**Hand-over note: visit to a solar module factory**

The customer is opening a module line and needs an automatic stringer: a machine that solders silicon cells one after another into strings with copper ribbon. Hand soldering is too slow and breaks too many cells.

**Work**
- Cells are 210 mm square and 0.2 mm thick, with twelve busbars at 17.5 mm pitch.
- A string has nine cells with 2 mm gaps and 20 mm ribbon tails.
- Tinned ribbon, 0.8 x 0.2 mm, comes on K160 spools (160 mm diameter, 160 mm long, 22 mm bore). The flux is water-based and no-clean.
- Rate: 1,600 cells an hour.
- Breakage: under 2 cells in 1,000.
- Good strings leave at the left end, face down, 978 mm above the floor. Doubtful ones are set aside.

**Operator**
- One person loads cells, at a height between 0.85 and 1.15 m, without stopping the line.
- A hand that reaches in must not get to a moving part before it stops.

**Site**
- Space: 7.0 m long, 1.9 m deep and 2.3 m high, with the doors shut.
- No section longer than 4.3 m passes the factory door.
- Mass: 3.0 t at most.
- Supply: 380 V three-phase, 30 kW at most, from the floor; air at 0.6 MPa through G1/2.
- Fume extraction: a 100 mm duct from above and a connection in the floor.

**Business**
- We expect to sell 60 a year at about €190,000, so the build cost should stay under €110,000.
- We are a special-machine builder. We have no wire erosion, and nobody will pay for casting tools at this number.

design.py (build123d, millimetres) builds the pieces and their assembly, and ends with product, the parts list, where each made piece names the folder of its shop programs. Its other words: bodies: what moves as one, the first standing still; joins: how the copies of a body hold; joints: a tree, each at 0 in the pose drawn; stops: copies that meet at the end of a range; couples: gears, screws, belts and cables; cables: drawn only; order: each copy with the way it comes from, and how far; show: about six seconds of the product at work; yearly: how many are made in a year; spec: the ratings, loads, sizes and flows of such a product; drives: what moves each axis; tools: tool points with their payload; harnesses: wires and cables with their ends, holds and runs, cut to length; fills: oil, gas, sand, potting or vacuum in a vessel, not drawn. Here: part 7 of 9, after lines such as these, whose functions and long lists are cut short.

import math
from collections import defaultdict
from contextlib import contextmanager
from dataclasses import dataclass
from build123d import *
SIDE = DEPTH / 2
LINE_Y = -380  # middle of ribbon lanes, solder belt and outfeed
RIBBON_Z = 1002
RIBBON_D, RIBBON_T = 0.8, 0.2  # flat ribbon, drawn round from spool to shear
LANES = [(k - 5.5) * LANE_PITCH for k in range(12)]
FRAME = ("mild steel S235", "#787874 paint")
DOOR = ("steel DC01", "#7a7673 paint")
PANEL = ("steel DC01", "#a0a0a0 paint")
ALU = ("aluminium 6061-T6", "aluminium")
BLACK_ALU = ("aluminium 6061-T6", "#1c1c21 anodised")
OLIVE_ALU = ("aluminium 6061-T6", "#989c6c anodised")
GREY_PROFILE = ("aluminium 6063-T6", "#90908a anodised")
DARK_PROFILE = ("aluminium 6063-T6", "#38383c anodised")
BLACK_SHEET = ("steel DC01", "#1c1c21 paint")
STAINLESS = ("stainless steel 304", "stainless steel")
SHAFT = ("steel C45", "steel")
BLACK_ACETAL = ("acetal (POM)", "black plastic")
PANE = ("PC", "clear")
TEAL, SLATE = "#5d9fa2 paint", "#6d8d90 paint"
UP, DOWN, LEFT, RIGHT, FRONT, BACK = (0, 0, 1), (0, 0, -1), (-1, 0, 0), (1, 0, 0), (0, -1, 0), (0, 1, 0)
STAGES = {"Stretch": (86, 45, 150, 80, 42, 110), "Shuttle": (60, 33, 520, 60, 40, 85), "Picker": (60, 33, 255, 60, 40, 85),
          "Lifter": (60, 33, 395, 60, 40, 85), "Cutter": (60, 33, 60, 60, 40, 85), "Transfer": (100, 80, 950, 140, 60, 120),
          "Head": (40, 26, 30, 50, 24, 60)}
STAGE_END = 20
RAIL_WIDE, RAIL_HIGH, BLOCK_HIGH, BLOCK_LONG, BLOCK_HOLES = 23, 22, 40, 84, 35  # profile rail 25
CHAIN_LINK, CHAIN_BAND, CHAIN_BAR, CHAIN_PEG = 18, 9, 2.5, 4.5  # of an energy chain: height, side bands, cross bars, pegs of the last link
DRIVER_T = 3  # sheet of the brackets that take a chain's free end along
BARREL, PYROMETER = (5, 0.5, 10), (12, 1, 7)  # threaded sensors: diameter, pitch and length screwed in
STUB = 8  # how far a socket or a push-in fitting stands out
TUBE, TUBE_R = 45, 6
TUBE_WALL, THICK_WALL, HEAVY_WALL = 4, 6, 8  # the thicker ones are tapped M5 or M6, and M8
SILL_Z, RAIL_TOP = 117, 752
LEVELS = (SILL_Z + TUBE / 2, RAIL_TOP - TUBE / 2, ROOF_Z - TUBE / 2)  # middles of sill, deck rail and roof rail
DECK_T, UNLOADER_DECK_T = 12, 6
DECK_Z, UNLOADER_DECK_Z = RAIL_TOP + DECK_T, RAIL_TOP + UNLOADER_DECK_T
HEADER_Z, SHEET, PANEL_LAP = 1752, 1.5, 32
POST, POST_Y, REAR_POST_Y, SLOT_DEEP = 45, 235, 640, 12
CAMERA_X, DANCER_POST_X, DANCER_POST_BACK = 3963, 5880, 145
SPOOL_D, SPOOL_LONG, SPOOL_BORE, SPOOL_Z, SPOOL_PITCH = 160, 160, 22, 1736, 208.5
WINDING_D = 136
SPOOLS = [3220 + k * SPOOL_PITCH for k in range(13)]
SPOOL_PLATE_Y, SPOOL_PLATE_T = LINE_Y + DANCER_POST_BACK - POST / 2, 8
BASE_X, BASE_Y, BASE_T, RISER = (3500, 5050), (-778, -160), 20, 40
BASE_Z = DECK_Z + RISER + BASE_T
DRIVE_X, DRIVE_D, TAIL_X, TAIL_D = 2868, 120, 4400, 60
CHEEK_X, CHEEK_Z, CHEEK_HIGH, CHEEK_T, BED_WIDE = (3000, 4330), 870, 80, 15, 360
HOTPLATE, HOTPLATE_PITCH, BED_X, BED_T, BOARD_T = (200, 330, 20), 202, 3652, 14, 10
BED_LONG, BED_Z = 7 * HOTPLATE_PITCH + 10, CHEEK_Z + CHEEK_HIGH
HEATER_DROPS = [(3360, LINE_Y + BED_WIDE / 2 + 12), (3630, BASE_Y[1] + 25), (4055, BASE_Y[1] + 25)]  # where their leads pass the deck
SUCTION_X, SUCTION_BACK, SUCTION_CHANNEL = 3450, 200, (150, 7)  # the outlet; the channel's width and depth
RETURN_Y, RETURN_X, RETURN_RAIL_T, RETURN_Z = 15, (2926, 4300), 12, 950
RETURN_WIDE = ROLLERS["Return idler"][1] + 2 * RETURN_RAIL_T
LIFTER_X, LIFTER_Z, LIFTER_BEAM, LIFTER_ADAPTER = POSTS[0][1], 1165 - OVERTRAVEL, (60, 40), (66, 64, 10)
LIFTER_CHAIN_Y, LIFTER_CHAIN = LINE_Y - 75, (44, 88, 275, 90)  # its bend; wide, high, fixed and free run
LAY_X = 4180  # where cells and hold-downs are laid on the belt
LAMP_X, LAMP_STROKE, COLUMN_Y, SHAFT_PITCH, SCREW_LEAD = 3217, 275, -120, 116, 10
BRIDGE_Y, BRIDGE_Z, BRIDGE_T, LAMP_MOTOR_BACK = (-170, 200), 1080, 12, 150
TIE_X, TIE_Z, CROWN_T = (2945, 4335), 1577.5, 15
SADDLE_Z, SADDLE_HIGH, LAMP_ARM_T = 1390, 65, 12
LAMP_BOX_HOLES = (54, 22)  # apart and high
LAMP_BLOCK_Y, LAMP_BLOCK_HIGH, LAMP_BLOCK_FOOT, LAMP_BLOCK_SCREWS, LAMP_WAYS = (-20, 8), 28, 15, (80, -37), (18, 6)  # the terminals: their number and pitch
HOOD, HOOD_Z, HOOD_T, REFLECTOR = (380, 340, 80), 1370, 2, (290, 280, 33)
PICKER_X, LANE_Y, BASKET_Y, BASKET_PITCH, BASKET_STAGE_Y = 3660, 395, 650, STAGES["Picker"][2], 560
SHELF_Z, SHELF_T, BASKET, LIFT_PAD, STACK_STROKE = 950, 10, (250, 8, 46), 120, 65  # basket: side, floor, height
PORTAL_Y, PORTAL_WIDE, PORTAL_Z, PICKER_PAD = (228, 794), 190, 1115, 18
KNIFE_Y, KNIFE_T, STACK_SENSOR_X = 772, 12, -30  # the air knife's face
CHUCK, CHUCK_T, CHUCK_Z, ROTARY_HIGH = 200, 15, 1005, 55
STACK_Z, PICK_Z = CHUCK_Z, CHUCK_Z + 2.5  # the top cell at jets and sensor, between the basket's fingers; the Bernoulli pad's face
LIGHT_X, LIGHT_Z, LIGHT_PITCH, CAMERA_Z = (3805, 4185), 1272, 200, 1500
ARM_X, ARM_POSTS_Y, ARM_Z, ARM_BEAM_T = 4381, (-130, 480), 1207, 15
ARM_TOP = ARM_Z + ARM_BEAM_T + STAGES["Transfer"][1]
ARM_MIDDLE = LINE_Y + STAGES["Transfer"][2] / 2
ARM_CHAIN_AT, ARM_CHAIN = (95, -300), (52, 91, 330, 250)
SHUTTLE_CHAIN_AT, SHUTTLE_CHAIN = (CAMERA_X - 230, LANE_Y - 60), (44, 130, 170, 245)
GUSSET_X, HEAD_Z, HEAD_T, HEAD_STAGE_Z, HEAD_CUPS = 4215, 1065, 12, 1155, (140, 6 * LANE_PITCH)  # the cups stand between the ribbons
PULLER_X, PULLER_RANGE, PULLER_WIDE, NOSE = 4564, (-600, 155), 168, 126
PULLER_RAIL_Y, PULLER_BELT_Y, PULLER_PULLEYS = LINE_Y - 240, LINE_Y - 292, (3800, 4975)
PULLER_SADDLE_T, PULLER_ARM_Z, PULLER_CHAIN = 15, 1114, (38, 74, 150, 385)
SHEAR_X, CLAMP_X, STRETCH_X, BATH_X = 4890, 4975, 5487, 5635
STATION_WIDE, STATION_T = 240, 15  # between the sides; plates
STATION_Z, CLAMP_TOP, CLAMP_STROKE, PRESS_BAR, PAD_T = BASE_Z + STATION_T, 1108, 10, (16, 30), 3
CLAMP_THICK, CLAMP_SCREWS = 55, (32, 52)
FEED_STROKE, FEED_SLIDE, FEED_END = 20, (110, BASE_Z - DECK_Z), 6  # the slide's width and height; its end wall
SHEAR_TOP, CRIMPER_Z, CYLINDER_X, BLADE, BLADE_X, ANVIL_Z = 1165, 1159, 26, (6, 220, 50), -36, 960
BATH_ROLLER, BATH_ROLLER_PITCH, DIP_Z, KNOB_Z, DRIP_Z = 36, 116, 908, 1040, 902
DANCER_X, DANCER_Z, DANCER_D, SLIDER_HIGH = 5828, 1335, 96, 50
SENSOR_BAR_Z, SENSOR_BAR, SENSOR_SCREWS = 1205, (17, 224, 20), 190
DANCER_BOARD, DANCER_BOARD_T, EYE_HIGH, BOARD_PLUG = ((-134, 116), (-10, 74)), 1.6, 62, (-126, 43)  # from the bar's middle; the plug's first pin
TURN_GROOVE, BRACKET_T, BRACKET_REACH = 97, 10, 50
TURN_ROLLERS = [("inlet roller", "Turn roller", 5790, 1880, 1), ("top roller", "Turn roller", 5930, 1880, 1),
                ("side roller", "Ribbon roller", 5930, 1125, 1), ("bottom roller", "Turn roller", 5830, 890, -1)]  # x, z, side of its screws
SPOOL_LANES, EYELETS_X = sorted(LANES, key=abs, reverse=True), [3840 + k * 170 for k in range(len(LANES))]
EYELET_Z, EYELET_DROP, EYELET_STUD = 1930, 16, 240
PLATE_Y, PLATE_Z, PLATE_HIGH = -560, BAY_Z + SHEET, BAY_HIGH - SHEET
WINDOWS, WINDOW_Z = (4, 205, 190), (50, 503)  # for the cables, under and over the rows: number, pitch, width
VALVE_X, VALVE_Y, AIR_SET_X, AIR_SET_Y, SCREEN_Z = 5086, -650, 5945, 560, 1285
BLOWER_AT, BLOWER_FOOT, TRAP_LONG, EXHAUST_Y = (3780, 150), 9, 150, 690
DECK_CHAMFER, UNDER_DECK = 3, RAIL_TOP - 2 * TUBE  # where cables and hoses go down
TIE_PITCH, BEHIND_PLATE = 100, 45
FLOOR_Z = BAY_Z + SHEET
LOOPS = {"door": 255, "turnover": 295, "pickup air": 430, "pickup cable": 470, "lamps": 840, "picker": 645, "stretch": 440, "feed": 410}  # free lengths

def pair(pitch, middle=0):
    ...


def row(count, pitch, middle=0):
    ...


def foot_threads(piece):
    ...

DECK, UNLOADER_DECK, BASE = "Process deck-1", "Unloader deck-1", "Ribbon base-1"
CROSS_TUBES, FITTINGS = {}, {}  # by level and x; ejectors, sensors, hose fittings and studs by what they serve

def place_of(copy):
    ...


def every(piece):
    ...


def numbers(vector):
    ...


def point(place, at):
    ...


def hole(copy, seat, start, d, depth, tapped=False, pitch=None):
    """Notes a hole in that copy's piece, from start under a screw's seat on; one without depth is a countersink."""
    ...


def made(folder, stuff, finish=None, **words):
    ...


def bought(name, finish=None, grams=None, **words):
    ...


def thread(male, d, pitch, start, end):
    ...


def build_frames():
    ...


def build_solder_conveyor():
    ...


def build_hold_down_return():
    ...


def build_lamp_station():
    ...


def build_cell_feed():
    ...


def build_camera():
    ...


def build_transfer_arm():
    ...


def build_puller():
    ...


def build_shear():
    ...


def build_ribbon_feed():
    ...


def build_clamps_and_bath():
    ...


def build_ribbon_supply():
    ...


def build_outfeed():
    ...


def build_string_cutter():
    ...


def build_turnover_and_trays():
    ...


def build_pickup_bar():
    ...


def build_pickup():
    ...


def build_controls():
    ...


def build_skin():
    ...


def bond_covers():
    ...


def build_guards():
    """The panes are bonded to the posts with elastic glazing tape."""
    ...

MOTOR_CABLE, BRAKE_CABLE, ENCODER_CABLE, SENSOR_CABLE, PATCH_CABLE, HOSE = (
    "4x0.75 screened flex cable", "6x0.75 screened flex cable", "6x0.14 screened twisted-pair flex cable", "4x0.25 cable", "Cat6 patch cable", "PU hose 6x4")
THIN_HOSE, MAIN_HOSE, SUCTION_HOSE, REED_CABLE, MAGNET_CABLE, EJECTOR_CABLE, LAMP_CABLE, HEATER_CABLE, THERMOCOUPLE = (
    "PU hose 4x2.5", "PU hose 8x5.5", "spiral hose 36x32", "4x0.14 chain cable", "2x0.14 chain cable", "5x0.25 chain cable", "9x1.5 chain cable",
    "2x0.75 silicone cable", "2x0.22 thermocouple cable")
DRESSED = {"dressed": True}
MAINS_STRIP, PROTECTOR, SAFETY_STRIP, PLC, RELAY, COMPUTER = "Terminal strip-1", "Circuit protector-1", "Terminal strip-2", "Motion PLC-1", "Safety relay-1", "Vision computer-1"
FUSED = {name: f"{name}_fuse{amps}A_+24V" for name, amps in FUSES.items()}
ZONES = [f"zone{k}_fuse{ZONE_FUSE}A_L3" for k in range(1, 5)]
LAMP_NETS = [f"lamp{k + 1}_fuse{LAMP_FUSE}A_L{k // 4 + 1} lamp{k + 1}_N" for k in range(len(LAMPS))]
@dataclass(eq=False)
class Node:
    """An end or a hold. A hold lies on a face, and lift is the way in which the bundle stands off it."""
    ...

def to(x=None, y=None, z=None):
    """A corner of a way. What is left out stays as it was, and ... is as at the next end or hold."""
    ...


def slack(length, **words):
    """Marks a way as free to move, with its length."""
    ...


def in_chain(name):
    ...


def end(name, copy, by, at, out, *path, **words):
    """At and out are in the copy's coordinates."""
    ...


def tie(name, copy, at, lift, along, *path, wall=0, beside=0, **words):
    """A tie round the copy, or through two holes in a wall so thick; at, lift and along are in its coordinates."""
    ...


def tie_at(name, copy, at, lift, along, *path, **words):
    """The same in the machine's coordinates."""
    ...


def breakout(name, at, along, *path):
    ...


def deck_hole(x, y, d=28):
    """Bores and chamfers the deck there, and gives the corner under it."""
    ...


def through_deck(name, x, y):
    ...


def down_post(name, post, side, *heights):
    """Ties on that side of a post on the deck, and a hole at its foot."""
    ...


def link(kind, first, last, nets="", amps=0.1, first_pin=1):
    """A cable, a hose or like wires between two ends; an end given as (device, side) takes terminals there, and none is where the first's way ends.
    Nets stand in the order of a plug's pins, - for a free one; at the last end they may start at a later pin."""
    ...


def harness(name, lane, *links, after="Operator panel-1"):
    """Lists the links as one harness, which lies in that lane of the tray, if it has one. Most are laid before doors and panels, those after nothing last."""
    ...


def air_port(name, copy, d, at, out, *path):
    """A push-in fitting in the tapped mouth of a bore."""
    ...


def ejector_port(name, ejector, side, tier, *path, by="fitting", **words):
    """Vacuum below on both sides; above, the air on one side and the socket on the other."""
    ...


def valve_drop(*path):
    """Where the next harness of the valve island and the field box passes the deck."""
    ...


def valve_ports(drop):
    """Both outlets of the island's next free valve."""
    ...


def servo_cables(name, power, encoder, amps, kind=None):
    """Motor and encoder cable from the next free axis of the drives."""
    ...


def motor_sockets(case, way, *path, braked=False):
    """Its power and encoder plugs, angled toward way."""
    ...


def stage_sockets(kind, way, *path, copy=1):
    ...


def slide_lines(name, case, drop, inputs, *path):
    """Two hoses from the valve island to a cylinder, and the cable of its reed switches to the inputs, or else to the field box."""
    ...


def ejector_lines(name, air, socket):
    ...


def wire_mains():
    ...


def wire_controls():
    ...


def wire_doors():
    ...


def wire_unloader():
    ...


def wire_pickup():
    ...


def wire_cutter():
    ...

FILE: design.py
def wire_conveyors():
    belt = motor_sockets("Geared servo case-1", DOWN, through_deck("belt motor", DRIVE_X - 64, 67))
    lifter = stage_sockets("Lifter", DOWN, to(z=1070), to(x=LIFTER_X - 35, y=POST_Y - 35, z=1030), to(x=..., y=..., z=980), down_post("lifter motor", "Tie post-1", LEFT, 920))
    x, y = LAMP_X - 64, BRIDGE_Y[1]
    wall = tie_at("bridge wall", "Bridge wall-2", (x, y, 975), BACK, DOWN, to(y=y + 30, z=DECK_Z + 20), deck_hole(x, y + 30, 40), wall=15)
    lamp = motor_sockets("Brake servo case-1", BACK, to(y=y + 20), wall, braked=True)
    harness("Conveyor motors", 0, *servo_cables("belt", *belt, 2.8), *servo_cables("lifter", *lifter, 1.1), *servo_cables("lamp", *lamp, 2.8))
    top, drop = LIFTER_Z + LIFTER_BEAM[1], valve_drop()
    fixed = tie("lifter chain", "Lifter chain-1", (LIFTER_CHAIN[2] - 6, 0, CHAIN_LINK - CHAIN_BAR), DOWN, LEFT, to(y=POST_Y - 140), to(x=..., y=POST_Y - 50, z=top + 15), to(y=...),
                down_post("lifter", "Tie post-1", RIGHT, 1120, 880), wall=CHAIN_BAR)
    arm = tie_at("mast arm", "Lifter mast-1", (LIFTER_X, LINE_Y, top + LIFTER_CHAIN[1]), DOWN, FRONT, in_chain("lifter"), fixed, wall=DRIVER_T)
    mast = tie("mast", "Lifter mast-1", (-DRIVER_T, 0, 95), LEFT, UP, to(y=LINE_Y + 30, z=top + 60), to(x=..., y=LINE_Y + 60, z=...), arm)
    up = to(x=..., y=..., z=LIFTER_Z), mast
    magnets = [end(f"lifter magnet {k}", f"Holding magnet-{k}", "lead", (-12.5, 0, -7), LEFT, to(x=LIFTER_X - 45), *up) for k in (1, 2)]
    harness("Lifter", 14, *slide_lines("lifter", "Lift cylinder-1", drop, (PLC, UP), to(y=LINE_Y - 75), to(x=LIFTER_X - 45), *up),
            *[link(MAGNET_CABLE, (PLC, UP), magnet, "lifter_magnets 0V") for magnet in magnets])
    port = end("flux trap", "Suction blower-1", "fitting", (-45, 120 + TRAP_LONG, 38), BACK)
    block_end = end("suction block", "Suction block-1", "fitting", (0, SUCTION_BACK - HOTPLATE[1] / 2, -20), DOWN,
                    to(z=480), to(x=SUCTION_X - 30, y=BLOWER_AT[1], z=280), to(y=BLOWER_AT[1] + 380 + TRAP_LONG, z=230), to(x=..., z=...), port)
    harness("Suction", None, link(SUCTION_HOSE, block_end, port))
    x = BLOWER_AT[0] + 45
    hole("Process floor-1", Pos(x, EXHAUST_Y, FLOOR_Z), 0, 44, SHEET)
    works = Node("ends", "works extraction", {"by": "open", "at": (x, EXHAUST_Y, SILL_Z + 5), "out": UP})
    outlet = end("blower outlet", "Suction blower-1", "fitting", (45, 120, 38), BACK, to(y=EXHAUST_Y - 330), to(y=EXHAUST_Y - 130, z=FLOOR_Z + 130), to(y=EXHAUST_Y, z=FLOOR_Z + 60), works)
    harness("Exhaust", None, link(SUCTION_HOSE, outlet, works))


def wire_heaters():
    """Seven hotplates in four zones. One thermocouple of each plate goes to the PLC, and one of each zone to the controller's limiter."""
    face, links, ties = LINE_Y + BED_WIDE / 2, [], []
    for x, y in HEATER_DROPS:
        ties.append(tie_at(f"cheek {x}", "Rear conveyor cheek-1", (x, face, BED_Z - 25), BACK, DOWN, to(y=y, z=BASE_Z + 25), to(z=UNDER_DECK), wall=CHEEK_T, after="Suction block-1"))
    for k, copy in enumerate(every("Cartridge heater")):
        x = place_of(copy).position.X
        nearest = min(ties, key=lambda node: abs(node.words["at"][0] - x))
        heater = end(f"heater {k + 1}", copy, "screw", (0, 0, 6), UP, to(y=face + 20), *[to(x=...)] * (abs(nearest.words["at"][0] - x) > 60), nearest, row=RIGHT, pitch=3,
                     after="Suction block-1")
        links.append(link(HEATER_CABLE, (MAINS_STRIP, DOWN), heater, f"{ZONES[k // 4]} N", 1.8))
        if k % 4 < 3:
            links.append(link(THERMOCOUPLE, ("Power controller-3", DOWN) if k % 2 else (PLC, UP, "pluggable 3.81 2"), heater, f"TC{k + 1}+ TC{k + 1}-", 0, first_pin=3))
    earth = end("hotplate earth", "Earth bar-1", "ferrule", (row(5, 15)[0], -6, 12), FRONT, to(z=BED_Z + 15), to(x=...), ties[1], after="Earth bar-1")
    harness("Heaters", 12, *links, link("4 mm2", (MAINS_STRIP, DOWN), earth, "PE"))


def wire_lamps():
    """Two cables run in a bow from the tie bar to the lamp arm, and end in the terminal box. The lamps burn for half of each cycle."""
    (apart, high), top, links = LAMP_BOX_HOLES, SADDLE_Z + SADDLE_HIGH + LAMP_ARM_T, []
    bar = to(x=LIFTER_X + 70), to(y=POST_Y + 55, z=TIE_Z - 70), to(x=..., y=..., z=TIE_Z - 130), down_post("lamps", "Tie post-1", BACK, 1350, 950)
    for x in pair(220, LAMP_X):
        bar = (tie_at(f"tie bar {x:.0f}", "Tie bar-1", (x, POST_Y - POST, TIE_Z - POST / 2), DOWN, LEFT, *bar),)
    arm = tie("lamp arm", "Lamp arm-1", (76, -90, LAMP_ARM_T), UP, RIGHT, slack(LOOPS["lamps"]), to(x=LAMP_X + 300), to(y=..., z=...), *bar, wall=LAMP_ARM_T, after="Lamp arm-1")
    strip, ways = "Lamp terminal block-1", {"row": RIGHT, "pitch": LAMP_WAYS[1]}
    terminal = end("lamp terminals", strip, "screw", (0, 0, LAMP_BLOCK_HIGH), UP, to(z=top + 55), to(x=LAMP_X - 30, y=..., z=top + 25), arm, **ways)
    leads = [end(f"lamp terminals {k}", strip, "screw", (x, LAMP_BLOCK_Y[1], high), BACK, after="Lamp terminal box-1", **ways) for k, x in enumerate(pair(apart, -LAMP_WAYS[1] / 2), 1)]
    outlets = [breakout(f"lamp leads {k}", (x, LINE_Y + 80, SADDLE_Z + high), FRONT, leads[k - 1]) for k, x in enumerate(pair(apart, LAMP_X), 1)]
    for phase in (1, 2):
        nets = " ".join(LAMP_NETS[4 * phase - 4:4 * phase])
        links.append(link(LAMP_CABLE, (f"Power controller-{phase}", DOWN), terminal, nets + " PE", 6.4, first_pin=9 * phase - 8))
    for k, copy in enumerate(every("Infrared lamp"), 1):
        lamp = end(f"lamp {k}", copy, "lead", (0, REFLECTOR[1] / 2 + 18, 0), BACK, DRESSED, to(y=LINE_Y + HOOD[1] / 2 + 12), to(z=HOOD_Z + 25),
                   to(y=LINE_Y + 150), to(x=..., y=LINE_Y + 115, z=...), outlets[k > 4])
        links.append(link("silicone 1.5 mm2", lamp, leads[k > 4], LAMP_NETS[k - 1], 6.4, first_pin=(2 * k - 1) % 8))
    for k, copy in enumerate(every("Hood fan"), 1):
        fan = end(f"hood fan {k}", copy, "lead", (0, 40, 12), BACK, to(y=COLUMN_Y - 160), to(z=top + 20), to(x=LAMP_X + 10), to(y=...), arm)
        links.append(link(MAGNET_CABLE, (PROTECTOR, DOWN), fan, FUSED["hood_fans"] + " 0V", 0.3))
    eye = end("pyrometer", "Pyrometer-1", "lead", (0, 0, 21), UP, to(z=SADDLE_Z + 35), to(y=LINE_Y + 135, z=top + 12), to(x=LAMP_X + 20, y=...), arm)
    cut_out = end("thermostat", "Thermostat-1", "lead", (0, 0, 12), UP, to(z=top + 30), to(x=LAMP_X + 45, y=LINE_Y), to(x=LAMP_X + 20, y=..., z=top + 15), arm)
    harness("Lamps", 11, *links, link(MAGNET_CABLE, (PLC, UP), eye, "+24V cell_temperature"), link(MAGNET_CABLE, (SAFETY_STRIP, DOWN), cut_out, "coil1 coil1_cool", 0.3))


def wire_cell_feed():
    left, right = pair(PORTAL_WIDE, PICKER_X)
    y = PORTAL_Y[0]
    leg = tie_at("left portal leg", "Picker portal-1", (left, y, 900), LEFT, DOWN, to(x=left - 30, z=DECK_Z + 20), deck_hole(left - 30, y, 40))
    picker = stage_sockets("Picker", None, to(y=y - 85), to(x=left - 15), to(x=..., y=..., z=1010), leg, copy=2)
    shuttle = stage_sockets("Shuttle", None, to(x=...), through_deck("shuttle motor", ARM_X + 55, LANE_Y))
    transfer = stage_sockets("Transfer", DOWN, to(z=ARM_Z - 50), to(x=..., y=...), down_post("transfer motor", "Arm post-2", BACK, 1060))
    baskets = stage_sockets("Picker", None, to(x=...), through_deck("basket motor", PICKER_X - 380, BASKET_STAGE_Y))
    harness("Cell feed motors", 1, *servo_cables("picker", *picker, 1.1), *servo_cables("shuttle", *shuttle, 1.1), *servo_cables("transfer", *transfer, 2.8))
    harness("Basket motor", 6, *servo_cables("baskets", *baskets, 1.1))
    leg, drop = tie_at("right portal leg", "Picker portal-1", (right, y, 900), RIGHT, DOWN, to(x=right + 30, z=DECK_Z + 20), deck_hole(right + 30, y, 40), to(z=560), to(x=right + 220, z=440)), valve_drop()
    down = to(x=right + 30, y=y, z=990), leg
    air, vacuum, gauge = (ejector_port(f"chuck ejector {name}", "chuck ejector", side, tier, to(y=y + 48 * side[1]), to(z=1025), *down)
                          for name, side, tier in (("air", FRONT, 1), ("vacuum", FRONT, 0), ("gauge", BACK, 0)))
    socket = ejector_port("chuck ejector", "chuck ejector", BACK, 1, to(z=1015), *down, by="M12 5", exit=DOWN)
    under = ARM_X + POST / 2 + 44, ARM_POSTS_Y[0] + 30
    clean, dusty = (end(f"filter {name}", "Vacuum filter-1", "fitting", (44, 30 + 18 * side[1], -16), side, to(y=under[1] + 50 * side[1]), to(z=980),
                        to(y=under[1] + 5 * side[1], z=BASE_Z), to(z=deck_hole(*under)[2])) for name, side in (("outlet", FRONT), ("inlet", BACK)))
    edge = tie_at("picker hose", "Picker portal-1", (left + 12, y + 6, 960), BACK, DOWN, to(y=y + 45, z=DECK_Z + 20), deck_hole(left + 12, y + 45, 16))
    high = PORTAL_Z - STAGES["Picker"][1] - PICK_Z - PICKER_PAD
    gripper = air_port("Bernoulli gripper", "Picker block-1", 5, (-24, 0, -high / 2), LEFT, slack(LOOPS["picker"]), to(x=left - 130), to(y=y + 20, z=PORTAL_Z), edge)
    x, beside = PICKER_X + 130, PORTAL_Y[1] + 2
    leg = tie_at("rear portal right", "Picker portal-2", (right, beside, 900), RIGHT, DOWN, to(z=860), to(x=x, y=BASKET_Y + 85, z=DECK_Z + 20), deck_hole(x, BASKET_Y + 85, 16),
                 to(z=560), to(x=x + 240, z=440))
    knife = air_port("air knife", "Air knife-1", 8, (PORTAL_WIDE / 2, KNIFE_T / 2, 0), RIGHT, to(x=right + 35), to(y=beside, z=SHELF_Z + 20), to(x=..., z=SHELF_Z - 20), leg)
    lift = end("stack lift", "Stack lift case-1", "M12 4", (-22.5, 0, -210), LEFT, to(x=PICKER_X - 295))
    harness("Cell feed air and drives", 13, *ejector_lines("chuck", air, socket), link(HOSE, vacuum, clean),
            link(HOSE, gauge, end("gauge", "Vacuum gauge-1", "fitting", (20, -15, 0), RIGHT, to(x=...), drop)),
            link(HOSE, valve_ports(drop)[1], gripper), link(HOSE, valve_ports(drop)[1], knife),
            link("4x0.34 chain cable", (PLC, UP), lift, "stack_+24V - 0V stack_link", 1.3))
    stand = tie("return stand", "Return stand-2", (7.5, RETURN_WIDE / 2 - 15, 95), RIGHT, DOWN, to(z=DECK_Z + 65), to(x=RETURN_X[1], y=POST_Y, z=DECK_Z + 25), deck_hole(RETURN_X[1], POST_Y))
    drum = end("return drum", "Return drive axle-1", "lead", (0, RETURN_WIDE / 2, 0), BACK, to(y=POST_Y - 25), to(z=RETURN_Z - 20), to(x=..., y=..., z=RETURN_Z - 55), stand)
    arrived = end("hold-down sensor", FITTINGS["hold-down sensor"], "lead", (0, 0, 20), UP, to(x=RETURN_X[1] + 30), to(y=POST_Y - 40), to(z=RETURN_Z - 15), to(x=..., y=..., z=RETURN_Z - 55), stand)
    x = PICKER_X - 130
    leg = tie_at("rear portal left", "Picker portal-2", (left, beside, 900), LEFT, DOWN, to(z=860), to(x=x, y=BASKET_Y + 85, z=DECK_Z + 20), deck_hole(x, BASKET_Y + 85, 16),
                 to(z=600), to(x=x - 380, z=440))
    stack = end("stack sensor", FITTINGS["stack sensor"], "lead", (0, 0, 20), UP, DRESSED, to(x=left + 35, y=SIDE + 12), to(x=left - 12, z=SHELF_Z), to(x=..., y=..., z=SHELF_Z - 25), leg)
    harness("Return drum and feed sensors", 7, link("4x0.34 chain cable", (PLC, UP), drum, "return_+24V return_run 0V return_fault", 1.1),
            link(REED_CABLE, (PLC, UP), arrived, "+24V - 0V hold_down_ready"), link("3x0.14 cable", (PLC, UP), stack, "+24V - 0V stack_top"))
    (bend, y), (_, _, long, _) = SHUTTLE_CHAIN_AT, SHUTTLE_CHAIN
    x = bend + long + 15
    fixed = tie_at("deck", DECK, (x, y, DECK_Z), UP, LEFT, to(x=x + 80, z=DECK_Z + 20), deck_hole(x + 80, y, 50), wall=DECK_T, after="Shuttle stage-1")
    driver = tie("chain driver", "Chain driver-1", (0, 30, 0), DOWN, RIGHT, in_chain("shuttle"), fixed, wall=DRIVER_T)
    riser = breakout("rotary table", (CAMERA_X + 80, y, DECK_Z + SHUTTLE_CHAIN[1] + 5), (-0.96, 0, -0.28), to(x=CAMERA_X + 40, z=...), driver)
    power, encoder, port = (end(f"chuck {name}", "Rotary table case-1", by, (42, v, z), RIGHT, to(x=CAMERA_X + 140), to(y=..., z=CHUCK_Z - 85), riser)
                            for name, by, v, z in (("motor", "lead", -6, 35), ("encoder", "lead", 6, 35), ("vacuum", "fitting", 0, 18)))
    harness("Chuck", 2, *servo_cables("chuck", power, encoder, 1.1), link(HOSE, dusty, port))
    upper = down_post("camera", "Camera post-1", LEFT, 1440, 1100, 880)
    camera = end("camera", "Camera-1", "RJ45", (0, 0, 35), UP, to(z=CAMERA_Z + 110), to(x=CAMERA_X - 45, y=POST_Y + 60), to(x=..., y=..., z=CAMERA_Z + 60), upper)
    lights = [end(f"bar light {k}", copy, "lead", ((LIGHT_X[0] - LIGHT_X[1]) / 2, 0, -42), LEFT, to(x=LIGHT_X[0] - 35), to(y=...), to(x=...), upper.path[-1])
              for k, copy in enumerate(every("Bar light"), 1)]
    harness("Camera and lights", 3, link(PATCH_CABLE, (COMPUTER, UP, "RJ45"), camera), *[link("2x0.5 cable", (PLC, UP), light, "flash 0V", 0.5) for light in lights])


def wire_transfer_arm():
    x, top, y, z = ARM_X + ARM_CHAIN_AT[0], ARM_Z + ARM_BEAM_T, RETURN_Y + 63, ARM_TOP + 12
    hole("Arm beam-1", Pos(x, ARM_POSTS_Y[1] - 100, top), 0, 36, ARM_BEAM_T)
    fixed = tie_at("arm beam", "Arm beam-1", (x, ARM_MIDDLE + ARM_CHAIN_AT[1] + ARM_CHAIN[2] + 15, top), UP, FRONT, to(y=ARM_POSTS_Y[1] - 100, z=top + 25), to(z=ARM_Z - 40),
                   to(x=..., y=..., z=1100), down_post("head", "Arm post-2", RIGHT, 1020), wall=ARM_BEAM_T)
    bracket = tie_at("chain bracket", "Chain bracket-1", (x, RETURN_Y + 22, z), DOWN, FRONT, in_chain("arm"), fixed, wall=10)
    hole("Arm saddle-1", Pos(GUSSET_X + 75, y - 12, z), 0, 6.6, 12)
    saddle = tie_at("arm saddle", "Arm saddle-1", (GUSSET_X + 75, y, z), UP, RIGHT, to(x=ARM_X - 20, z=z + 20), to(x=ARM_X + 40, y=y + 10, z=z + 55), to(x=..., y=y + 25), to(y=y + 10, z=...), bracket)
    back = to(x=GUSSET_X + 10), to(y=..., z=z + 15), saddle
    air = ejector_port("head ejector air", "head ejector", FRONT, 1, to(y=RETURN_Y - 60), *back)
    socket = ejector_port("head ejector", "head ejector", BACK, 1, *back, by="M12 5", exit=LEFT)
    _, _, stroke, carriage, motor, long = STAGES["Head"]
    lift = end("head lift", "Head stage-1", "M8 4", ((stroke + carriage) / 2 + STAGE_END + long + STUB, 0, motor / 2 + 1), RIGHT, to(z=z + 45), to(x=GUSSET_X, y=y), saddle)
    beside = to(x=GUSSET_X + 20, y=y + 25, z=ARM_Z), to(z=z + 20), saddle
    magnets = [end(f"head magnet {k}", f"Holding magnet-{k + 2}", "lead", (12.5, 0, -7), RIGHT, to(x=GUSSET_X + 5), to(z=HEAD_Z + 45), *[to(x=GUSSET_X + 90), to(y=y + 25, z=HEAD_STAGE_Z)] * (k == 1), *beside)
               for k in (1, 2)]
    harness("Transfer head", 5, *ejector_lines("head", air, socket), link("4x0.34 chain cable", (PLC, UP), lift, "head_+24V - 0V head_link", 1.3),
            *[link(MAGNET_CABLE, (PLC, UP), magnet, "head_magnets 0V") for magnet in magnets])
    inlet = air_port("manifold", "Head manifold-1", 8, (0, 30, 45), BACK)
    links = [link(HOSE, ejector_port("head ejector vacuum", "head ejector", BACK, 0, to(y=y + 40), to(x=GUSSET_X + 40, z=ARM_Z), to(x=LAY_X - 20, z=...), to(x=...), inlet), inlet)]
    for (u, v), way in zip(((-1, -1), (1, -1), (1, 1), (-1, 1)), row(4, 12)):
        cup = end(f"cup {len(links)}", "Head plate-1", "fitting", (u * HEAD_CUPS[0] / 2, v * HEAD_CUPS[1] / 2, HEAD_T), UP)
        links.append(link(THIN_HOSE, air_port(f"manifold {len(links)}", "Head manifold-1", 5, (0, way, 60), UP, to(z=HEAD_Z + 105), to(y=...), to(x=...), cup), cup))
    harness("Head vacuum", None, *links)

def wire_ribbon_stations():
    puller = motor_sockets("Servo case-1", BACK, to(y=PLATE_Y - 50), to(y=PLATE_Y - 10, z=PLATE_Z + WINDOW_Z[1]), to(y=PLATE_Y + BEHIND_PLATE))
    stretch = stage_sockets("Stretch", None, to(x=...), through_deck("stretch motor", BASE_X[1] + 25, LINE_Y))
    harness("Ribbon motors", 0, *servo_cables("puller", *puller, 2.8), *servo_cables("stretch", *stretch, 1.1))
    (wide, high, long, _), front, inner = PULLER_CHAIN, BASE_Y[0] + 2, TUBE - SIDE
    x, y, z = place_of("Puller chain-1").position.X + long + 80, front + 43, LEVELS[1]
    hole(BASE, Pos(x, y, BASE_Z), 0, 18, BASE_T)
    rail = tie_at("front rail 2", "Process front rail-1", (VALVE_X - 80, inner, z), BACK, RIGHT, wall=TUBE_WALL)
    drop = valve_drop(to(z=z - 55), to(x=VALVE_X + 20, y=inner + 20), to(x=VALVE_X - 30, y=..., z=...), rail)
    rail = tie_at("front rail 1", "Process front rail-1", (x + 200, inner, z), BACK, RIGHT, rail, wall=TUBE_WALL)
    fixed = tie("puller chain", "Puller chain-1", (long - 18, CHAIN_LINK - CHAIN_BAR, wide - 14), FRONT, LEFT, to(x=x - 50), to(x=x, y=y, z=BASE_Z + 45), deck_hole(x, y, 18),
                to(x=x + 120, y=..., z=...), rail, wall=CHAIN_BAR)
    saddle = in_chain("puller"), fixed
    for u in (PULLER_X, PULLER_X + 68):
        saddle = (tie_at(f"puller saddle {u}", "Puller saddle-1", (u, front + high - 8, BASE_Z + BLOCK_HIGH), DOWN, LEFT, *saddle),)
        hole("Puller saddle-1", Pos(u, front + high, BASE_Z + BLOCK_HIGH + PULLER_SADDLE_T), 0, 6.6, PULLER_SADDLE_T)
    lower = tie("puller upright foot", "Puller upright-1", (58, -7.5, 62), FRONT, DOWN, to(z=BASE_Z + 90), to(x=PULLER_X + 120, y=..., z=BASE_Z + 75), to(z=...), *saddle)
    upright = tie("puller upright", "Puller upright-1", (58, -7.5, 122), FRONT, DOWN, lower)
    under = tie("puller arm", "Puller arm-1", (PULLER_WIDE / 2 - 6, 65, 0), DOWN, FRONT,
                to(x=PULLER_X + PULLER_WIDE / 2 + 15, y=PULLER_RAIL_Y + 15), to(y=PULLER_RAIL_Y - 35), to(x=..., y=PULLER_RAIL_Y - 20, z=1060), upright)
    arm = to(y=LINE_Y - 70), to(x=..., y=LINE_Y - 140, z=...), under
    harness("Puller air", None, *slide_lines("gripper", "Lift cylinder-2", drop, None, *arm), *slide_lines("jaw", "Jaw cylinder-1", drop, None, *arm))
    drop, rear, y = valve_drop(), LINE_Y + STATION_WIDE / 2 + STATION_T, BASE_Y[1] + 35
    at = (18, rear - LINE_Y, CLAMP_TOP - 40 - BASE_Z)
    x = CLAMP_X + FEED_STROKE / 2
    fixed = tie_at("deck at the feed", DECK, (x, -20, DECK_Z), UP, BACK, to(y=40, z=DECK_Z + 20), deck_hole(x, 40, 40), wall=DECK_T)
    post = tie("feed clamp frame", "Clamp frame-1", at, BACK, DOWN, slack(LOOPS["feed"]), fixed)
    foot = tie_at("shear side foot", "Shear side-2", (SHEAR_X + 20, rear, BASE_Z + 110), BACK, DOWN, to(z=BASE_Z + 75), to(y=y, z=BASE_Z + 15), deck_hole(SHEAR_X + 20, y, 40), wall=STATION_T)
    (wide, high), down = FEED_SLIDE, breakout("feed slide", deck_hole(x, LINE_Y - 88, 40), DOWN, to(z=620), to(y=LINE_Y, z=540))
    ports = [end(f"feed {name}", "Feed slide-1", "fitting", (u, -wide / 2 - STUB, high / 2), FRONT, to(x=..., y=...), down, after="Feed slide-1")
             for name, u in zip(("in", "out"), pair(36, FEED_STROKE / 2))]
    reeds = end("feed reed switches", "Feed slide-1", "M8 4", (CLAMP_THICK / 2 + FEED_STROKE + FEED_END + STUB, 8 - wide / 2, high / 2), RIGHT,
                to(x=CLAMP_X + 125), deck_hole(CLAMP_X + 125, LINE_Y + 8 - wide / 2, 20), to(z=600), to(x=x - 180, z=500), after="Feed slide-1")
    feed = [*(link(THIN_HOSE, *both) for both in zip(valve_ports(drop), ports)), link(REED_CABLE, (PLC, UP), reeds, "+24V feed_in 0V feed_out")]
    x = STRETCH_X - 50
    fixed = tie_at("deck", DECK, (x, -20, DECK_Z), UP, BACK, to(y=40, z=DECK_Z + 20), deck_hole(x, 40, 40), wall=DECK_T)
    moved = tie("stretch clamp frame", "Clamp frame-2", at, BACK, DOWN, slack(LOOPS["stretch"]), fixed)
    side = tie_at("shear side", "Shear side-2", (SHEAR_X + 20, rear, SHEAR_TOP - 12), BACK, DOWN, foot, wall=STATION_T)
    stations = (("shear", "Shear cylinder-1", side), ("crimper", "Crimper cylinder-1", side), ("clamp", "Clamp cylinder-1", post), ("stretch", "Clamp cylinder-2", moved))
    harness("Ribbon air", 4, *[line for name, case, hold in stations
                               for line in slide_lines(name, case, drop, None, to(y=rear + 25), to(x=..., z=hold.start()[2] + 40), hold)], *feed)


def wire_spools():
    """A spool pays out while the dancer board sees its slider lifted. The cables run along the back of the spool plate and down the dancer post."""
    post = down_post("spools", "Dancer post-1", BACK, 1700, 1480, 1050)
    path, links, z = (to(x=DANCER_POST_X - 50, y=...), to(x=...), post), [], SPOOL_Z + 105
    for k, x in reversed(list(enumerate(SPOOLS, 1))):
        if x < SPOOLS[-1]:
            path = (tie_at(f"spool plate {k}", "Spool plate-1", (x + SPOOL_PITCH / 2, SPOOL_PLATE_Y + SPOOL_PLATE_T, z), BACK, RIGHT, *path, wall=SPOOL_PLATE_T, after="Spool plate-1"),)
        motor = end(f"spool motor {k}", f"Spool motor case-{k}", "lead", (0, 26, -110), BACK, to(z=z - 30), to(x=x + 30, y=SPOOL_PLATE_Y + 40, z=z), *path)
        links.append(link("2x0.5 cable", (PLC, UP), motor, f"spool{k} 0V", 0.9))
    board = Node("ends", "dancer board", {"board": "Dancer board-1", "ref": "J1", "at": point(place_of("Dancer board-1"), (DANCER_BOARD[0][0], BOARD_PLUG[1] - 13, 4)), "out": BACK},
                 (to(y=SPOOL_PLATE_Y + 85), to(x=..., y=..., z=SENSOR_BAR_Z - 80), post.onward()[-1]))
    nets = " ".join(["0V", "+24V", *[f"dancer{k + 1}" for k in reversed(range(len(LANES)))]])
    harness("Spools and dancers", 10, *links, link("14x0.14 cable", (PLC, UP, "pluggable 3.81 14"), board, nets))


# ---- Ribbons


def ribbon(k, y):
    """From its spool through the eyelet, over the rollers and dancer k, and past the shear's edge. A radius is negative where the ribbon bends clockwise."""
    (inlet, top, side, bottom), lane = [(x, LINE_Y + y, z) for _, _, x, z, _ in TURN_ROLLERS], LINE_Y + y
    turn, small, (outlet_x, inlet_x) = TURN_GROOVE / 2, BATH_ROLLER / 2, pair(BATH_ROLLER_PITCH, BATH_X)
    spool = SPOOL_LANES.index(y)
    wheels = [((SPOOLS[spool], LINE_Y + y / 2, SPOOL_Z), -WINDING_D / 2), ((EYELETS_X[spool], lane, EYELET_Z - 8), -8), (inlet, -turn),
              ((DANCER_X, lane, DANCER_Z), DANCER_D / 2), (top, -turn), (side, -small),
              (bottom, -turn), ((inlet_x, lane, RIBBON_Z - small), small), ((BATH_X, lane, DIP_Z), -small), ((outlet_x, lane, RIBBON_Z - small), small)]
    wheels = [(Vector(at), r + math.copysign(RIBBON_D / 2, r)) for at, r in wheels]
    slopes = [math.atan2((b - a).Z, (b - a).X) + math.asin((ra - rb) / (b - a).length) for (a, ra), (b, rb) in zip(wheels, wheels[1:])] + [math.pi]
    through = []
    for (centre, r), first, last in zip(wheels, slopes[:1] + slopes, slopes):
        wrap = (last - first) % math.copysign(2 * math.pi, r)
        count = math.ceil(abs(wrap) / 0.8)
        for slope in (first + wrap * n / (count or 1) for n in range(count + 1)):
            way = Vector(math.cos(slope), 0, math.sin(slope))
            through.append([f"dancer {k}" if centre.X == DANCER_X else "frame", numbers(centre + Vector(way.Z, 0, -way.X) * r), numbers(way)])
    return {"d": RIBBON_D, "finish": "zinc steel", "through": [*through, ["ribbon feed", (SHEAR_X + BLADE_X - FEED_STROKE, lane, RIBBON_Z + RIBBON_D / 2), LEFT]]}


def each_lane(name, value):
    return {f"{name} {k + 1}": value for k in range(len(LANES))}


build_frames()
build_ribbon_feed()
build_solder_conveyor()
build_hold_down_return()
build_lamp_station()
build_cell_feed()
build_camera()
build_transfer_arm()
build_puller()
build_shear()
build_clamps_and_bath()
build_ribbon_supply()
build_pickup()
build_outfeed()
build_string_cutter()
build_turnover_and_trays()
build_pickup_bar()
build_controls()
build_skin()
bond_covers()
build_guards()
wire_mains()
wire_controls()
wire_doors()
wire_unloader()
wire_pickup()
wire_cutter()
wire_conveyors()
wire_heaters()
wire_lamps()
wire_cell_feed()
wire_transfer_arm()
wire_ribbon_stations()
wire_spools()

PIECES = {
    # Bought drives and guides
    "Servo case": bought("servo motor 400 W 220 V, 1.27 N m, absolute encoder", "#26262a paint", 1300, material="aluminium"),
    "Servo shaft": bought("servo motor 400 W 220 V, 1.27 N m, absolute encoder", "steel", 80, material="steel"),
    "Brake servo case": bought("servo motor 400 W 220 V, 1.27 N m, with 24 V brake", "#26262a paint", 1700, material="aluminium"),
    "Brake servo shaft": bought("servo motor 400 W 220 V, 1.27 N m, with 24 V brake", "steel", 80, material="steel"),
    "Geared servo case": bought("servo gear motor 400 W 220 V, planetary 20:1, 23 N m", "#26262a paint", 2600, material="aluminium"),
    "Geared servo shaft": bought("servo gear motor 400 W 220 V, planetary 20:1, 23 N m", "steel", 80, material="steel"),
    "Turnover servo case": bought("servo gear motor 400 W 220 V with brake, planetary 40:1, 45 N m", "#26262a paint", 3000, material="aluminium"),
    "Turnover servo shaft": bought("servo gear motor 400 W 220 V with brake, planetary 40:1, 45 N m", "steel", 80, material="steel"),
    "Traverse servo case": bought("servo gear motor 100 W 220 V, planetary 10:1, 3 N m", "#26262a paint", 950, material="aluminium"),
    "Traverse servo shaft": bought("servo gear motor 100 W 220 V, planetary 10:1, 3 N m", "steel", 80, material="steel"),
    "Spool motor case": bought("planetary gear motor 62, 24 V 15 W, 60 rpm, 1.5 N m, 600 N radial", "#26262a paint", 1250, material="aluminium"),
    "Spool motor shaft": bought("planetary gear motor 62, 24 V 15 W, 60 rpm, 1.5 N m, 600 N radial", "steel", 100, material="steel", threads=[thread(True, 12, 1.75, (0, 0, 15), (0, 0, 35))]),
    "Stretch stage": bought("ball screw actuator 86, stroke 150, lead 5, with servo motor 100 W 220 V", "#3a3a3e paint", 3600, material="aluminium"),
    "Stretch carriage": bought("ball screw actuator 86, stroke 150, lead 5, with servo motor 100 W 220 V", "steel", 700, material="steel"),
    "Shuttle stage": bought("ball screw actuator 60, stroke 520, lead 20, with servo motor 100 W 220 V", "#3a3a3e paint", 4200, material="aluminium"),
    "Shuttle carriage": bought("ball screw actuator 60, stroke 520, lead 20, with servo motor 100 W 220 V", "steel", 350, material="steel"),
    "Picker stage": bought("ball screw actuator 60, stroke 255, lead 20, with servo motor 100 W 220 V", "#2a2a2e paint", 2700, material="aluminium"),
    "Picker carriage": bought("ball screw actuator 60, stroke 255, lead 20, with servo motor 100 W 220 V", "steel", 350, material="steel"),
    "Lifter stage": bought("ball screw actuator 60, stroke 395, lead 20, with servo motor 100 W 220 V", GREY_PROFILE[1], 3500, material="aluminium"),
    "Lifter carriage": bought("ball screw actuator 60, stroke 395, lead 20, with servo motor 100 W 220 V", "steel", 350, material="steel"),
    "Cutter stage": bought("ball screw actuator 60, stroke 60, lead 5, with servo motor 100 W 220 V", "#2a2a2e paint", 1600, material="aluminium"),
    "Cutter carriage": bought("ball screw actuator 60, stroke 60, lead 5, with servo motor 100 W 220 V", "steel", 350, material="steel"),
    "Transfer stage": bought("ball screw actuator 100, stroke 950, lead 40, with servo motor 400 W 220 V", "#8a8a90 paint", 11500, material="aluminium"),
    "Transfer carriage": bought("ball screw actuator 100, stroke 950, lead 40, with servo motor 400 W 220 V", "steel", 1400, material="steel"),
    "Head stage": bought("ball screw actuator 40, stroke 30, lead 6, with braked servo motor and drive 30 W 24 V, IO-Link", "#2a2a2e paint", 520, material="aluminium"),
    "Head carriage": bought("ball screw actuator 40, stroke 30, lead 6, with braked servo motor and drive 30 W 24 V, IO-Link", "steel", 110, material="steel"),
    "Shear cylinder": bought("twin-rod air cylinder 32 x 20 with reed switches", "aluminium", 1000, material="aluminium"),
    "Shear rods": bought("twin-rod air cylinder 32 x 20 with reed switches", "steel", 420, material="steel"),
    "Crimper cylinder": bought("twin-rod air cylinder 32 x 10 with reed switches", "aluminium", 930, material="aluminium"),
    "Crimper rods": bought("twin-rod air cylinder 32 x 10 with reed switches", "steel", 400, material="steel"),
    "Parting cylinder": bought("twin-rod air cylinder 32 x 50 with reed switches", "aluminium", 1250, material="aluminium"),
    "Parting rods": bought("twin-rod air cylinder 32 x 50 with reed switches", "steel", 520, material="steel"),
    "Lift cylinder": bought("guided air cylinder 16 x 20 with reed switches", "aluminium", 290, material="aluminium"),
    "Lift rods": bought("guided air cylinder 16 x 20 with reed switches", "steel", 110, material="steel"),
    "Jaw cylinder": bought("guided air cylinder 16 x 5 with reed switches", "aluminium", 200, material="aluminium"),
    "Jaw rods": bought("guided air cylinder 16 x 5 with reed switches", "steel", 85, material="steel"),
    "Return idler axle": bought("conveyor roller 40 x 288 with two belt grooves, on ball bearings", "steel", 340, material="steel"),
    "Return idler roller": bought("conveyor roller 40 x 288 with two belt grooves, on ball bearings", "zinc steel", 380, material="steel"),
    "Return drive axle": bought("drum motor 40 x 288 with two belt grooves, 24 V 26 W, 0.5 m/s", "steel", 340, material="steel"),
    "Return drive roller": bought("drum motor 40 x 288 with two belt grooves, 24 V 26 W, 0.5 m/s", "zinc steel", 800, material="steel"),
    "Outfeed idler axle": bought("crowned conveyor roller 50 x 256 on ball bearings", "steel", 300, material="steel"),
    "Outfeed idler roller": bought("crowned conveyor roller 50 x 256 on ball bearings", "zinc steel", 550, material="steel"),
    "Snub axle": bought("conveyor roller 30 x 256 on ball bearings", "steel", 300, material="steel"),
    "Snub roller": bought("conveyor roller 30 x 256 on ball bearings", "zinc steel", 260, material="steel"),
    "Guide block": bought("profile rail guide 25, block with wipers and grease nipple", "steel", 510, material="steel"),
    "Motor pulley": bought("toothed pulley HTD 5M, 24 teeth, with taper clamp bush, bore 14, 30 N m", "aluminium", 95, material="aluminium"),
    "Idler sleeve": bought("toothed idler HTD 5M, 24 teeth, on two ball bearings and an eccentric sleeve", "steel", 50, material="steel"),
    "Idler pulley": bought("toothed idler HTD 5M, 24 teeth, on two ball bearings and an eccentric sleeve", "aluminium", 60, material="aluminium"),
    "Belt clamp plate": bought("toothed clamp plate for belt HTD 5M-15, tapped M5", "aluminium", 17, material="aluminium"),
    "Shaft coupling": bought("Oldham coupling 45 with clamp hubs 14 and 20, keyway, bronze slide, 60 N m, 0.5 offset", "steel", 450, material="steel"),
    "Shaft key": bought("parallel key DIN 6885 A 6 x 6 x 20", "steel", 5, material="steel"),
    "Spring pin": bought("slotted spring pin ISO 8752, 5 x 20", "steel", 2, material="steel"),
    "Motor bell": made("motor_bell", ALU),
    "Bearing 6004 inner": bought("BEARING 6004"),
    "Bearing 6004 outer": bought("BEARING 6004"),
    "Bearing 6000 inner": bought("BEARING 6000"),
    "Bearing 6000 outer": bought("BEARING 6000"),
    "End buffer": bought("polyurethane buffer 16 x 12.5 with M6 stud", "black rubber", 8, material="steel", threads=[thread(True, 6, 1, (0, 0, 0), (0, 0, -8))]),
    "Suction cup": bought("silicone bellows cup 16 on a holder with flow restrictor 0.4, M5", "#2a2a2e plastic", 8, material="aluminium", threads=[thread(True, 5, 0.8, (0, 0, 0), (0, 0, 5))]),
    "Hose fitting": bought("push-in fitting M5 for 6 mm hose", "nickel", 4, material="brass", threads=[thread(True, 5, 0.8, (0, 0, 0), (0, 0, -4))]),
    "Grommet": bought("push-in silicone grommet, hole 28, plate 12, bore 23", "black rubber", 5, material="silicone"),
    "Barrel sensor": bought("diffuse photoelectric sensor M5 x 0.5, range 50, 24 V", "stainless steel", 4, material="stainless steel", threads=[thread(True, *BARREL[:2], (0, 0, 0), (0, 0, -BARREL[2]))]),
    "Pyrometer": bought("infrared pyrometer head M12 x 1, 0 to 500 C, 24 V, 4-20 mA", "stainless steel", 40, material="stainless steel", threads=[thread(True, *PYROMETER[:2], (0, 0, 0), (0, 0, -PYROMETER[2]))]),
    "Thermostat": bought("bimetal thermostat, opens at 120 C, 250 V 10 A, M4 stud", "stainless steel", 8, material="brass", threads=[thread(True, 4, 0.7, (0, 0, 0), (0, 0, -6))]),
    "Holding magnet": bought("electromagnet 25 x 15, 24 V 3 W, 50 N", "zinc steel", 45, material="steel"),
    "Vacuum ejector": bought("vacuum ejector with valves and vacuum switch, 24 V 2 W, -85 kPa", "#26262c plastic", 140, material="PBT"),
    # Frames, decks and feet
    "Corner post": made("corner_post", FRAME),
    "Screen post": made("screen_post", FRAME),
    "Joint post": made("joint_post", FRAME),
    "Mullion": made("mullion", FRAME),
    "Unloader front sill": made("unloader_front_sill", FRAME),
    "Unloader rear sill": made("unloader_rear_sill", FRAME),
    "Unloader front rail": made("unloader_front_rail", FRAME),
    "Unloader rear rail": made("unloader_rear_rail", FRAME),
    "Unloader roof rail": made("unloader_roof_rail", FRAME),
    "Process front sill": made("process_front_sill", FRAME),
    "Process rear sill": made("process_rear_sill", FRAME),
    "Process front rail": made("process_front_rail", FRAME),
    "Process rear rail": made("process_rear_rail", FRAME),
    "Process roof rail": made("process_roof_rail", FRAME),
    "Cross tube": made("cross_tube", FRAME),
    "Anchor cross tube": made("anchor_cross_tube", FRAME),
    "Spool beam": made("spool_beam", FRAME),
    "Middle roof beam": made("middle_roof_beam", FRAME),
    "Gantry hanger": made("gantry_hanger", FRAME),
    "Gantry rung": made("gantry_rung", FRAME),
    "Gantry beam": made("gantry_beam", FRAME),
    "Spool plate": made("spool_plate", FRAME),
    "Unloader floor": made("unloader_floor", FRAME),
    "Process floor": made("process_floor", FRAME),
    "Unloader deck": made("unloader_deck", FRAME, "#2a2a2c paint"),
    "Process deck": made("process_deck", FRAME, "#2a2a2c paint"),
    "End foot plate": made("end_foot_plate", FRAME, threads=foot_threads("End foot plate")),
    "Joint foot plate": made("joint_foot_plate", FRAME, threads=foot_threads("Joint foot plate")),
    "Middle foot plate": made("middle_foot_plate", FRAME, threads=foot_threads("Middle foot plate")),
    "Levelling foot": bought("levelling foot M16 x 120 with lock nut, pad 80, 15 kN", "zinc steel", 620, material="steel", threads=[thread(True, 16, 2, (0, 0, 40), (0, 0, 150))]),
    "Castor": bought("heavy transport castor 75 x 46 with M16 stem, 500 kg", "blackened steel", 1200, material="steel", threads=[thread(True, 16, 2, (0, 0, 0), (0, 0, 12))]),
    "Anchor stool": made("anchor_stool", FRAME, "#4a4a4a paint"),
    "Floor anchor": bought("wedge anchor M16 x 140 with washer and nut", "zinc steel", 100, material="steel"),
    "Joint nut": bought("ISO4032 M10"),
    "Roof post": made("roof_post", GREY_PROFILE),
    "Tie post": made("tie_post", GREY_PROFILE),
    "Camera post": made("camera_post", DARK_PROFILE),
    "Dancer post": made("dancer_post", GREY_PROFILE),
    # Panels and doors
    "Unloader header": made("unloader_header", PANEL),
    "Process header": made("process_header", PANEL),
    "End header": made("end_header", PANEL),
    "Unloader roof": made("unloader_roof", PANEL),
    "Process roof": made("process_roof", PANEL),
    "Fume flange": made("fume_flange", BLACK_ALU),
    "Unloader back panel": made("unloader_back_panel", DOOR),
    "Process back panel": made("process_back_panel", DOOR),
    "Service hatch": made("service_hatch", DOOR),
    "End panel": made("end_panel", DOOR),
    "Exit pane": made("exit_pane", PANE),
    "Screen pane": made("screen_pane", PANE),
    "Wide vent door": made("wide_vent_door", DOOR),
    "Wide latch door": made("wide_latch_door", DOOR),
    "Vent door": made("vent_door", DOOR),
    "Latch door": made("latch_door", DOOR),
    "Slate vent door": made("slate_vent_door", DOOR, SLATE),
    "Slate latch door": made("slate_latch_door", DOOR, SLATE),
    "Plain door": made("plain_door", DOOR, TEAL),
    "Hinge pin": bought("shoulder screw DIN 923 M6 x 3", "blackened steel", 6, material="steel", threads=[thread(True, 6, 1, (0, 0, 0), (0, 0, -9))]),
    "Outlet filter": bought("snap-in outlet filter 120 x 120, cut-out 92", "#7f7c78 plastic", 90, material="ABS"),
    "Filter fan": bought("snap-in filter fan 120 x 120, cut-out 92, 24 V 5 W", "#7f7c78 plastic", 320, material="ABS"),
    "Teal outlet filter": bought("snap-in outlet filter 120 x 120, cut-out 92, teal", "#5da3a2 plastic", 90, material="ABS"),
    "Teal filter fan": bought("snap-in filter fan 120 x 120, cut-out 92, 24 V 5 W, teal", "#5da3a2 plastic", 320, material="ABS"),
    "Latch housing": bought("snap-in flush cam latch 24 x 68", "#3c3c3c plastic", 30, material="PA6"),
    "Latch lever": bought("snap-in flush cam latch 24 x 68", "#85827e paint", 26, material="zinc"),
    "Latch cam": bought("snap-in flush cam latch 24 x 68", "zinc steel", 28, material="steel"),
    "Door catch": bought("double magnetic catch and guard lock with coded door switch, 2 x 500 N while powered, 2 x 30 N without, 24 V 5 W", "black plastic", 420, material="steel"),
    # Solder conveyor
    "Base riser": made("base_riser", BLACK_ALU),
    "Ribbon base": made("ribbon_base", ("aluminium tooling plate", "aluminium")),
    "Conveyor pedestal": made("conveyor_pedestal", FRAME, "#4c4c4c paint"),
    "Conveyor stay": made("conveyor_stay", FRAME, "#a5a49c paint"),
    "Conveyor leg": made("conveyor_leg", ALU),
    "Front conveyor cheek": made("front_conveyor_cheek", ALU, "#aaa89f anodised"),
    "Rear conveyor cheek": made("rear_conveyor_cheek", ALU, "#aaa89f anodised"),
    "Conveyor bed": made("conveyor_bed", BLACK_ALU),
    "Suction board": made("suction_board", ("PTFE", "#2c2a28 plastic")),
    "Suction block": made("suction_block", ALU),
    "Hotplate": made("hotplate", ALU, "#8e8e94 anodised"),
    "Cartridge heater": bought("cartridge heater 10 x 300, 220 V 400 W, with thermocouple, M12 bush and terminal head", "stainless steel", 120, material="steel", threads=[thread(True, 12, 1.75, (0, 0, 0), (0, 0, -10))]),
    "Front head plate": made("front_head_plate", OLIVE_ALU),
    "Rear head plate": made("rear_head_plate", OLIVE_ALU),
    "Front tail plate": made("front_tail_plate", OLIVE_ALU),
    "Rear tail plate": made("rear_tail_plate", OLIVE_ALU),
    "Drive roller": made("drive_roller", ALU),
    "Tail roller": made("tail_roller", SHAFT),
    "Solder belt": bought("perforated PTFE glass cloth belt 300 x 3350, ends prepared for heat splicing on the machine", "#9a7448 plastic", 700, material="fabric"),
    # Hold-downs and their return
    "Hold down": made("hold_down", ("stainless steel 430", "stainless steel")),
    "Finger sheet": made("finger_sheet", ("stainless spring steel 301", "stainless steel"), flexible=True),
    "Return stand": made("return_stand", BLACK_ALU),
    "Return rail": made("return_rail", BLACK_ALU),
    "Return belt": bought("flat elastic silicone-faced belt 25 x 2870, spliced on the machine, fitted with 1% stretch", "#9a7448 plastic", 60, material="fabric"),
    "Return stop": made("return_stop", ALU),
    "Lifter beam": made("lifter_beam", ALU, GREY_PROFILE[1]),
    "Lifter adapter": made("lifter_adapter", BLACK_ALU),
    "Lifter chain": bought("energy chain 18 x 44, R 35, 380 long, with push-in pegs at the free end", "#2c2c2a plastic", 120, material="PA6"),
    "Lifter mast": made("lifter_mast", BLACK_SHEET),
    "Magnet bar": made("magnet_bar", BLACK_ALU),
    # Lamp station
    "Bridge wall": made("bridge_wall", BLACK_ALU),
    "Bridge plate": made("bridge_plate", BLACK_ALU),
    "Lamp shaft": made("lamp_shaft", ("hardened shaft steel", "chrome")),
    "Column cover": made("column_cover", BLACK_SHEET, "#3c3a46 paint"),
    "Lamp crown": made("lamp_crown", BLACK_ALU),
    "Tie bar": made("tie_bar", DARK_PROFILE),
    "Lamp screw": bought("ball screw 16 x 10 with flange nut", "steel", 780, material="steel"),
    "Lamp nut": bought("ball screw 16 x 10 with flange nut", "steel", 210, material="steel"),
    "Screw pulley": bought("toothed pulley HTD 5M, 24 teeth, with taper clamp bush, bore 10, 16 N m", "aluminium", 90, material="aluminium"),
    "Lamp belt": bought("toothed belt HTD 420-5M-15", "black rubber", 25, material="rubber"),
    "Lamp bushing": bought("linear ball bushing 20 x 32 x 80, sealed", "steel", 180, material="steel"),
    "Stop collar": bought("slit clamp collar 20 x 34 with buffer", "blackened steel", 45, material="steel"),
    "Lamp saddle": made("lamp_saddle", BLACK_ALU),
    "Lamp arm": made("lamp_arm", BLACK_ALU),
    "Lamp terminal box": made("lamp_terminal_box", BLACK_ALU, "#4a403c anodised"),
    "Lamp terminal block": bought("steatite terminal block, 16 ways and 2 earth ways of 2.5 mm2, 450 V 24 A", "white plastic", 260, material="steatite"),
    "Heat shield": made("heat_shield", ("phenolic laminate", "#6e3c38 plastic")),
    "Lamp hood": made("lamp_hood", STAINLESS, "#2a2a2c paint"),
    "Reflector": made("reflector", ALU),
    "Lamp holder": made("lamp_holder", ALU, "#6f9a86 anodised"),
    "Infrared lamp": bought("short-wave infrared lamp 220 V 2000 W, quartz tube with ceramic ends, both leads at one", "#d8a070 plastic", 45, material="quartz glass"),
    "Fan collar": made("fan_collar", ALU),
    "Hood fan": bought("fan 80 x 25, 24 V 7 W, 100 m3/h, 120 Pa", "black plastic", 90, material="PBT"),
    # Cell feed
    "Shelf stand": made("shelf_stand", BLACK_ALU),
    "Basket shelf": made("basket_shelf", ALU),
    "Cell basket": made("cell_basket", BLACK_ACETAL),
    "Cell stack": bought("100 solar cells G12, 210 x 210 x 0.18", "#1a2a66 paint", 1850, material="silicon", prop=True),
    "Stack lift case": bought("electric screw cylinder 45, stroke 65, self-locking, with drive 24 V 30 W, IO-Link", "aluminium", 1300, material="aluminium"),
    "Stack lift rod": bought("electric screw cylinder 45, stroke 65, self-locking, with drive 24 V 30 W, IO-Link", "chrome", 380, material="steel"),
    "Lift pad": made("lift_pad", ALU),
    "Air knife": made("air_knife", ALU),
    "Picker portal": made("picker_portal", BLACK_ALU),
    "Picker beam": made("picker_beam", BLACK_ALU),
    "Picker block": made("picker_block", BLACK_ALU),
    "Bernoulli gripper": bought("Bernoulli wafer gripper 120, 6 N at 100 L/min", "aluminium", 260, material="aluminium"),
    "Shuttle column": made("shuttle_column", ALU),
    "Shuttle chain": bought("energy chain 18 x 44, R 56, with push-in pegs at the free end", "#2c2c2a plastic", 150, material="PA6"),
    "Rotary table case": bought("servo rotary table 80, 100 W 220 V, 3 N m, with vacuum passage", "#26262a paint", 1000, material="aluminium"),
    "Rotary table flange": bought("servo rotary table 80, 100 W 220 V, 3 N m, with vacuum passage", "steel", 350, material="steel"),
    "Cell chuck": made("cell_chuck", ALU, "#77717c anodised"),
    "Solar cell": bought("solar cell G12, 210 x 210 x 0.2", "#1a2a66 paint", 19, material="silicon", prop=True),
    "Growing string": bought("string of five G12 solar cells on tinned copper ribbons", "#1a2a66 paint", 160, material="silicon", prop=True),
    "Finished string": bought("string of nine G12 solar cells on tinned copper ribbons", "#1a2a66 paint", 240, material="silicon", prop=True),
    "Reject bin": made("reject_bin", STAINLESS),
    "Light bracket": made("light_bracket", BLACK_ALU),
    "Light frame": made("light_frame", BLACK_ALU),
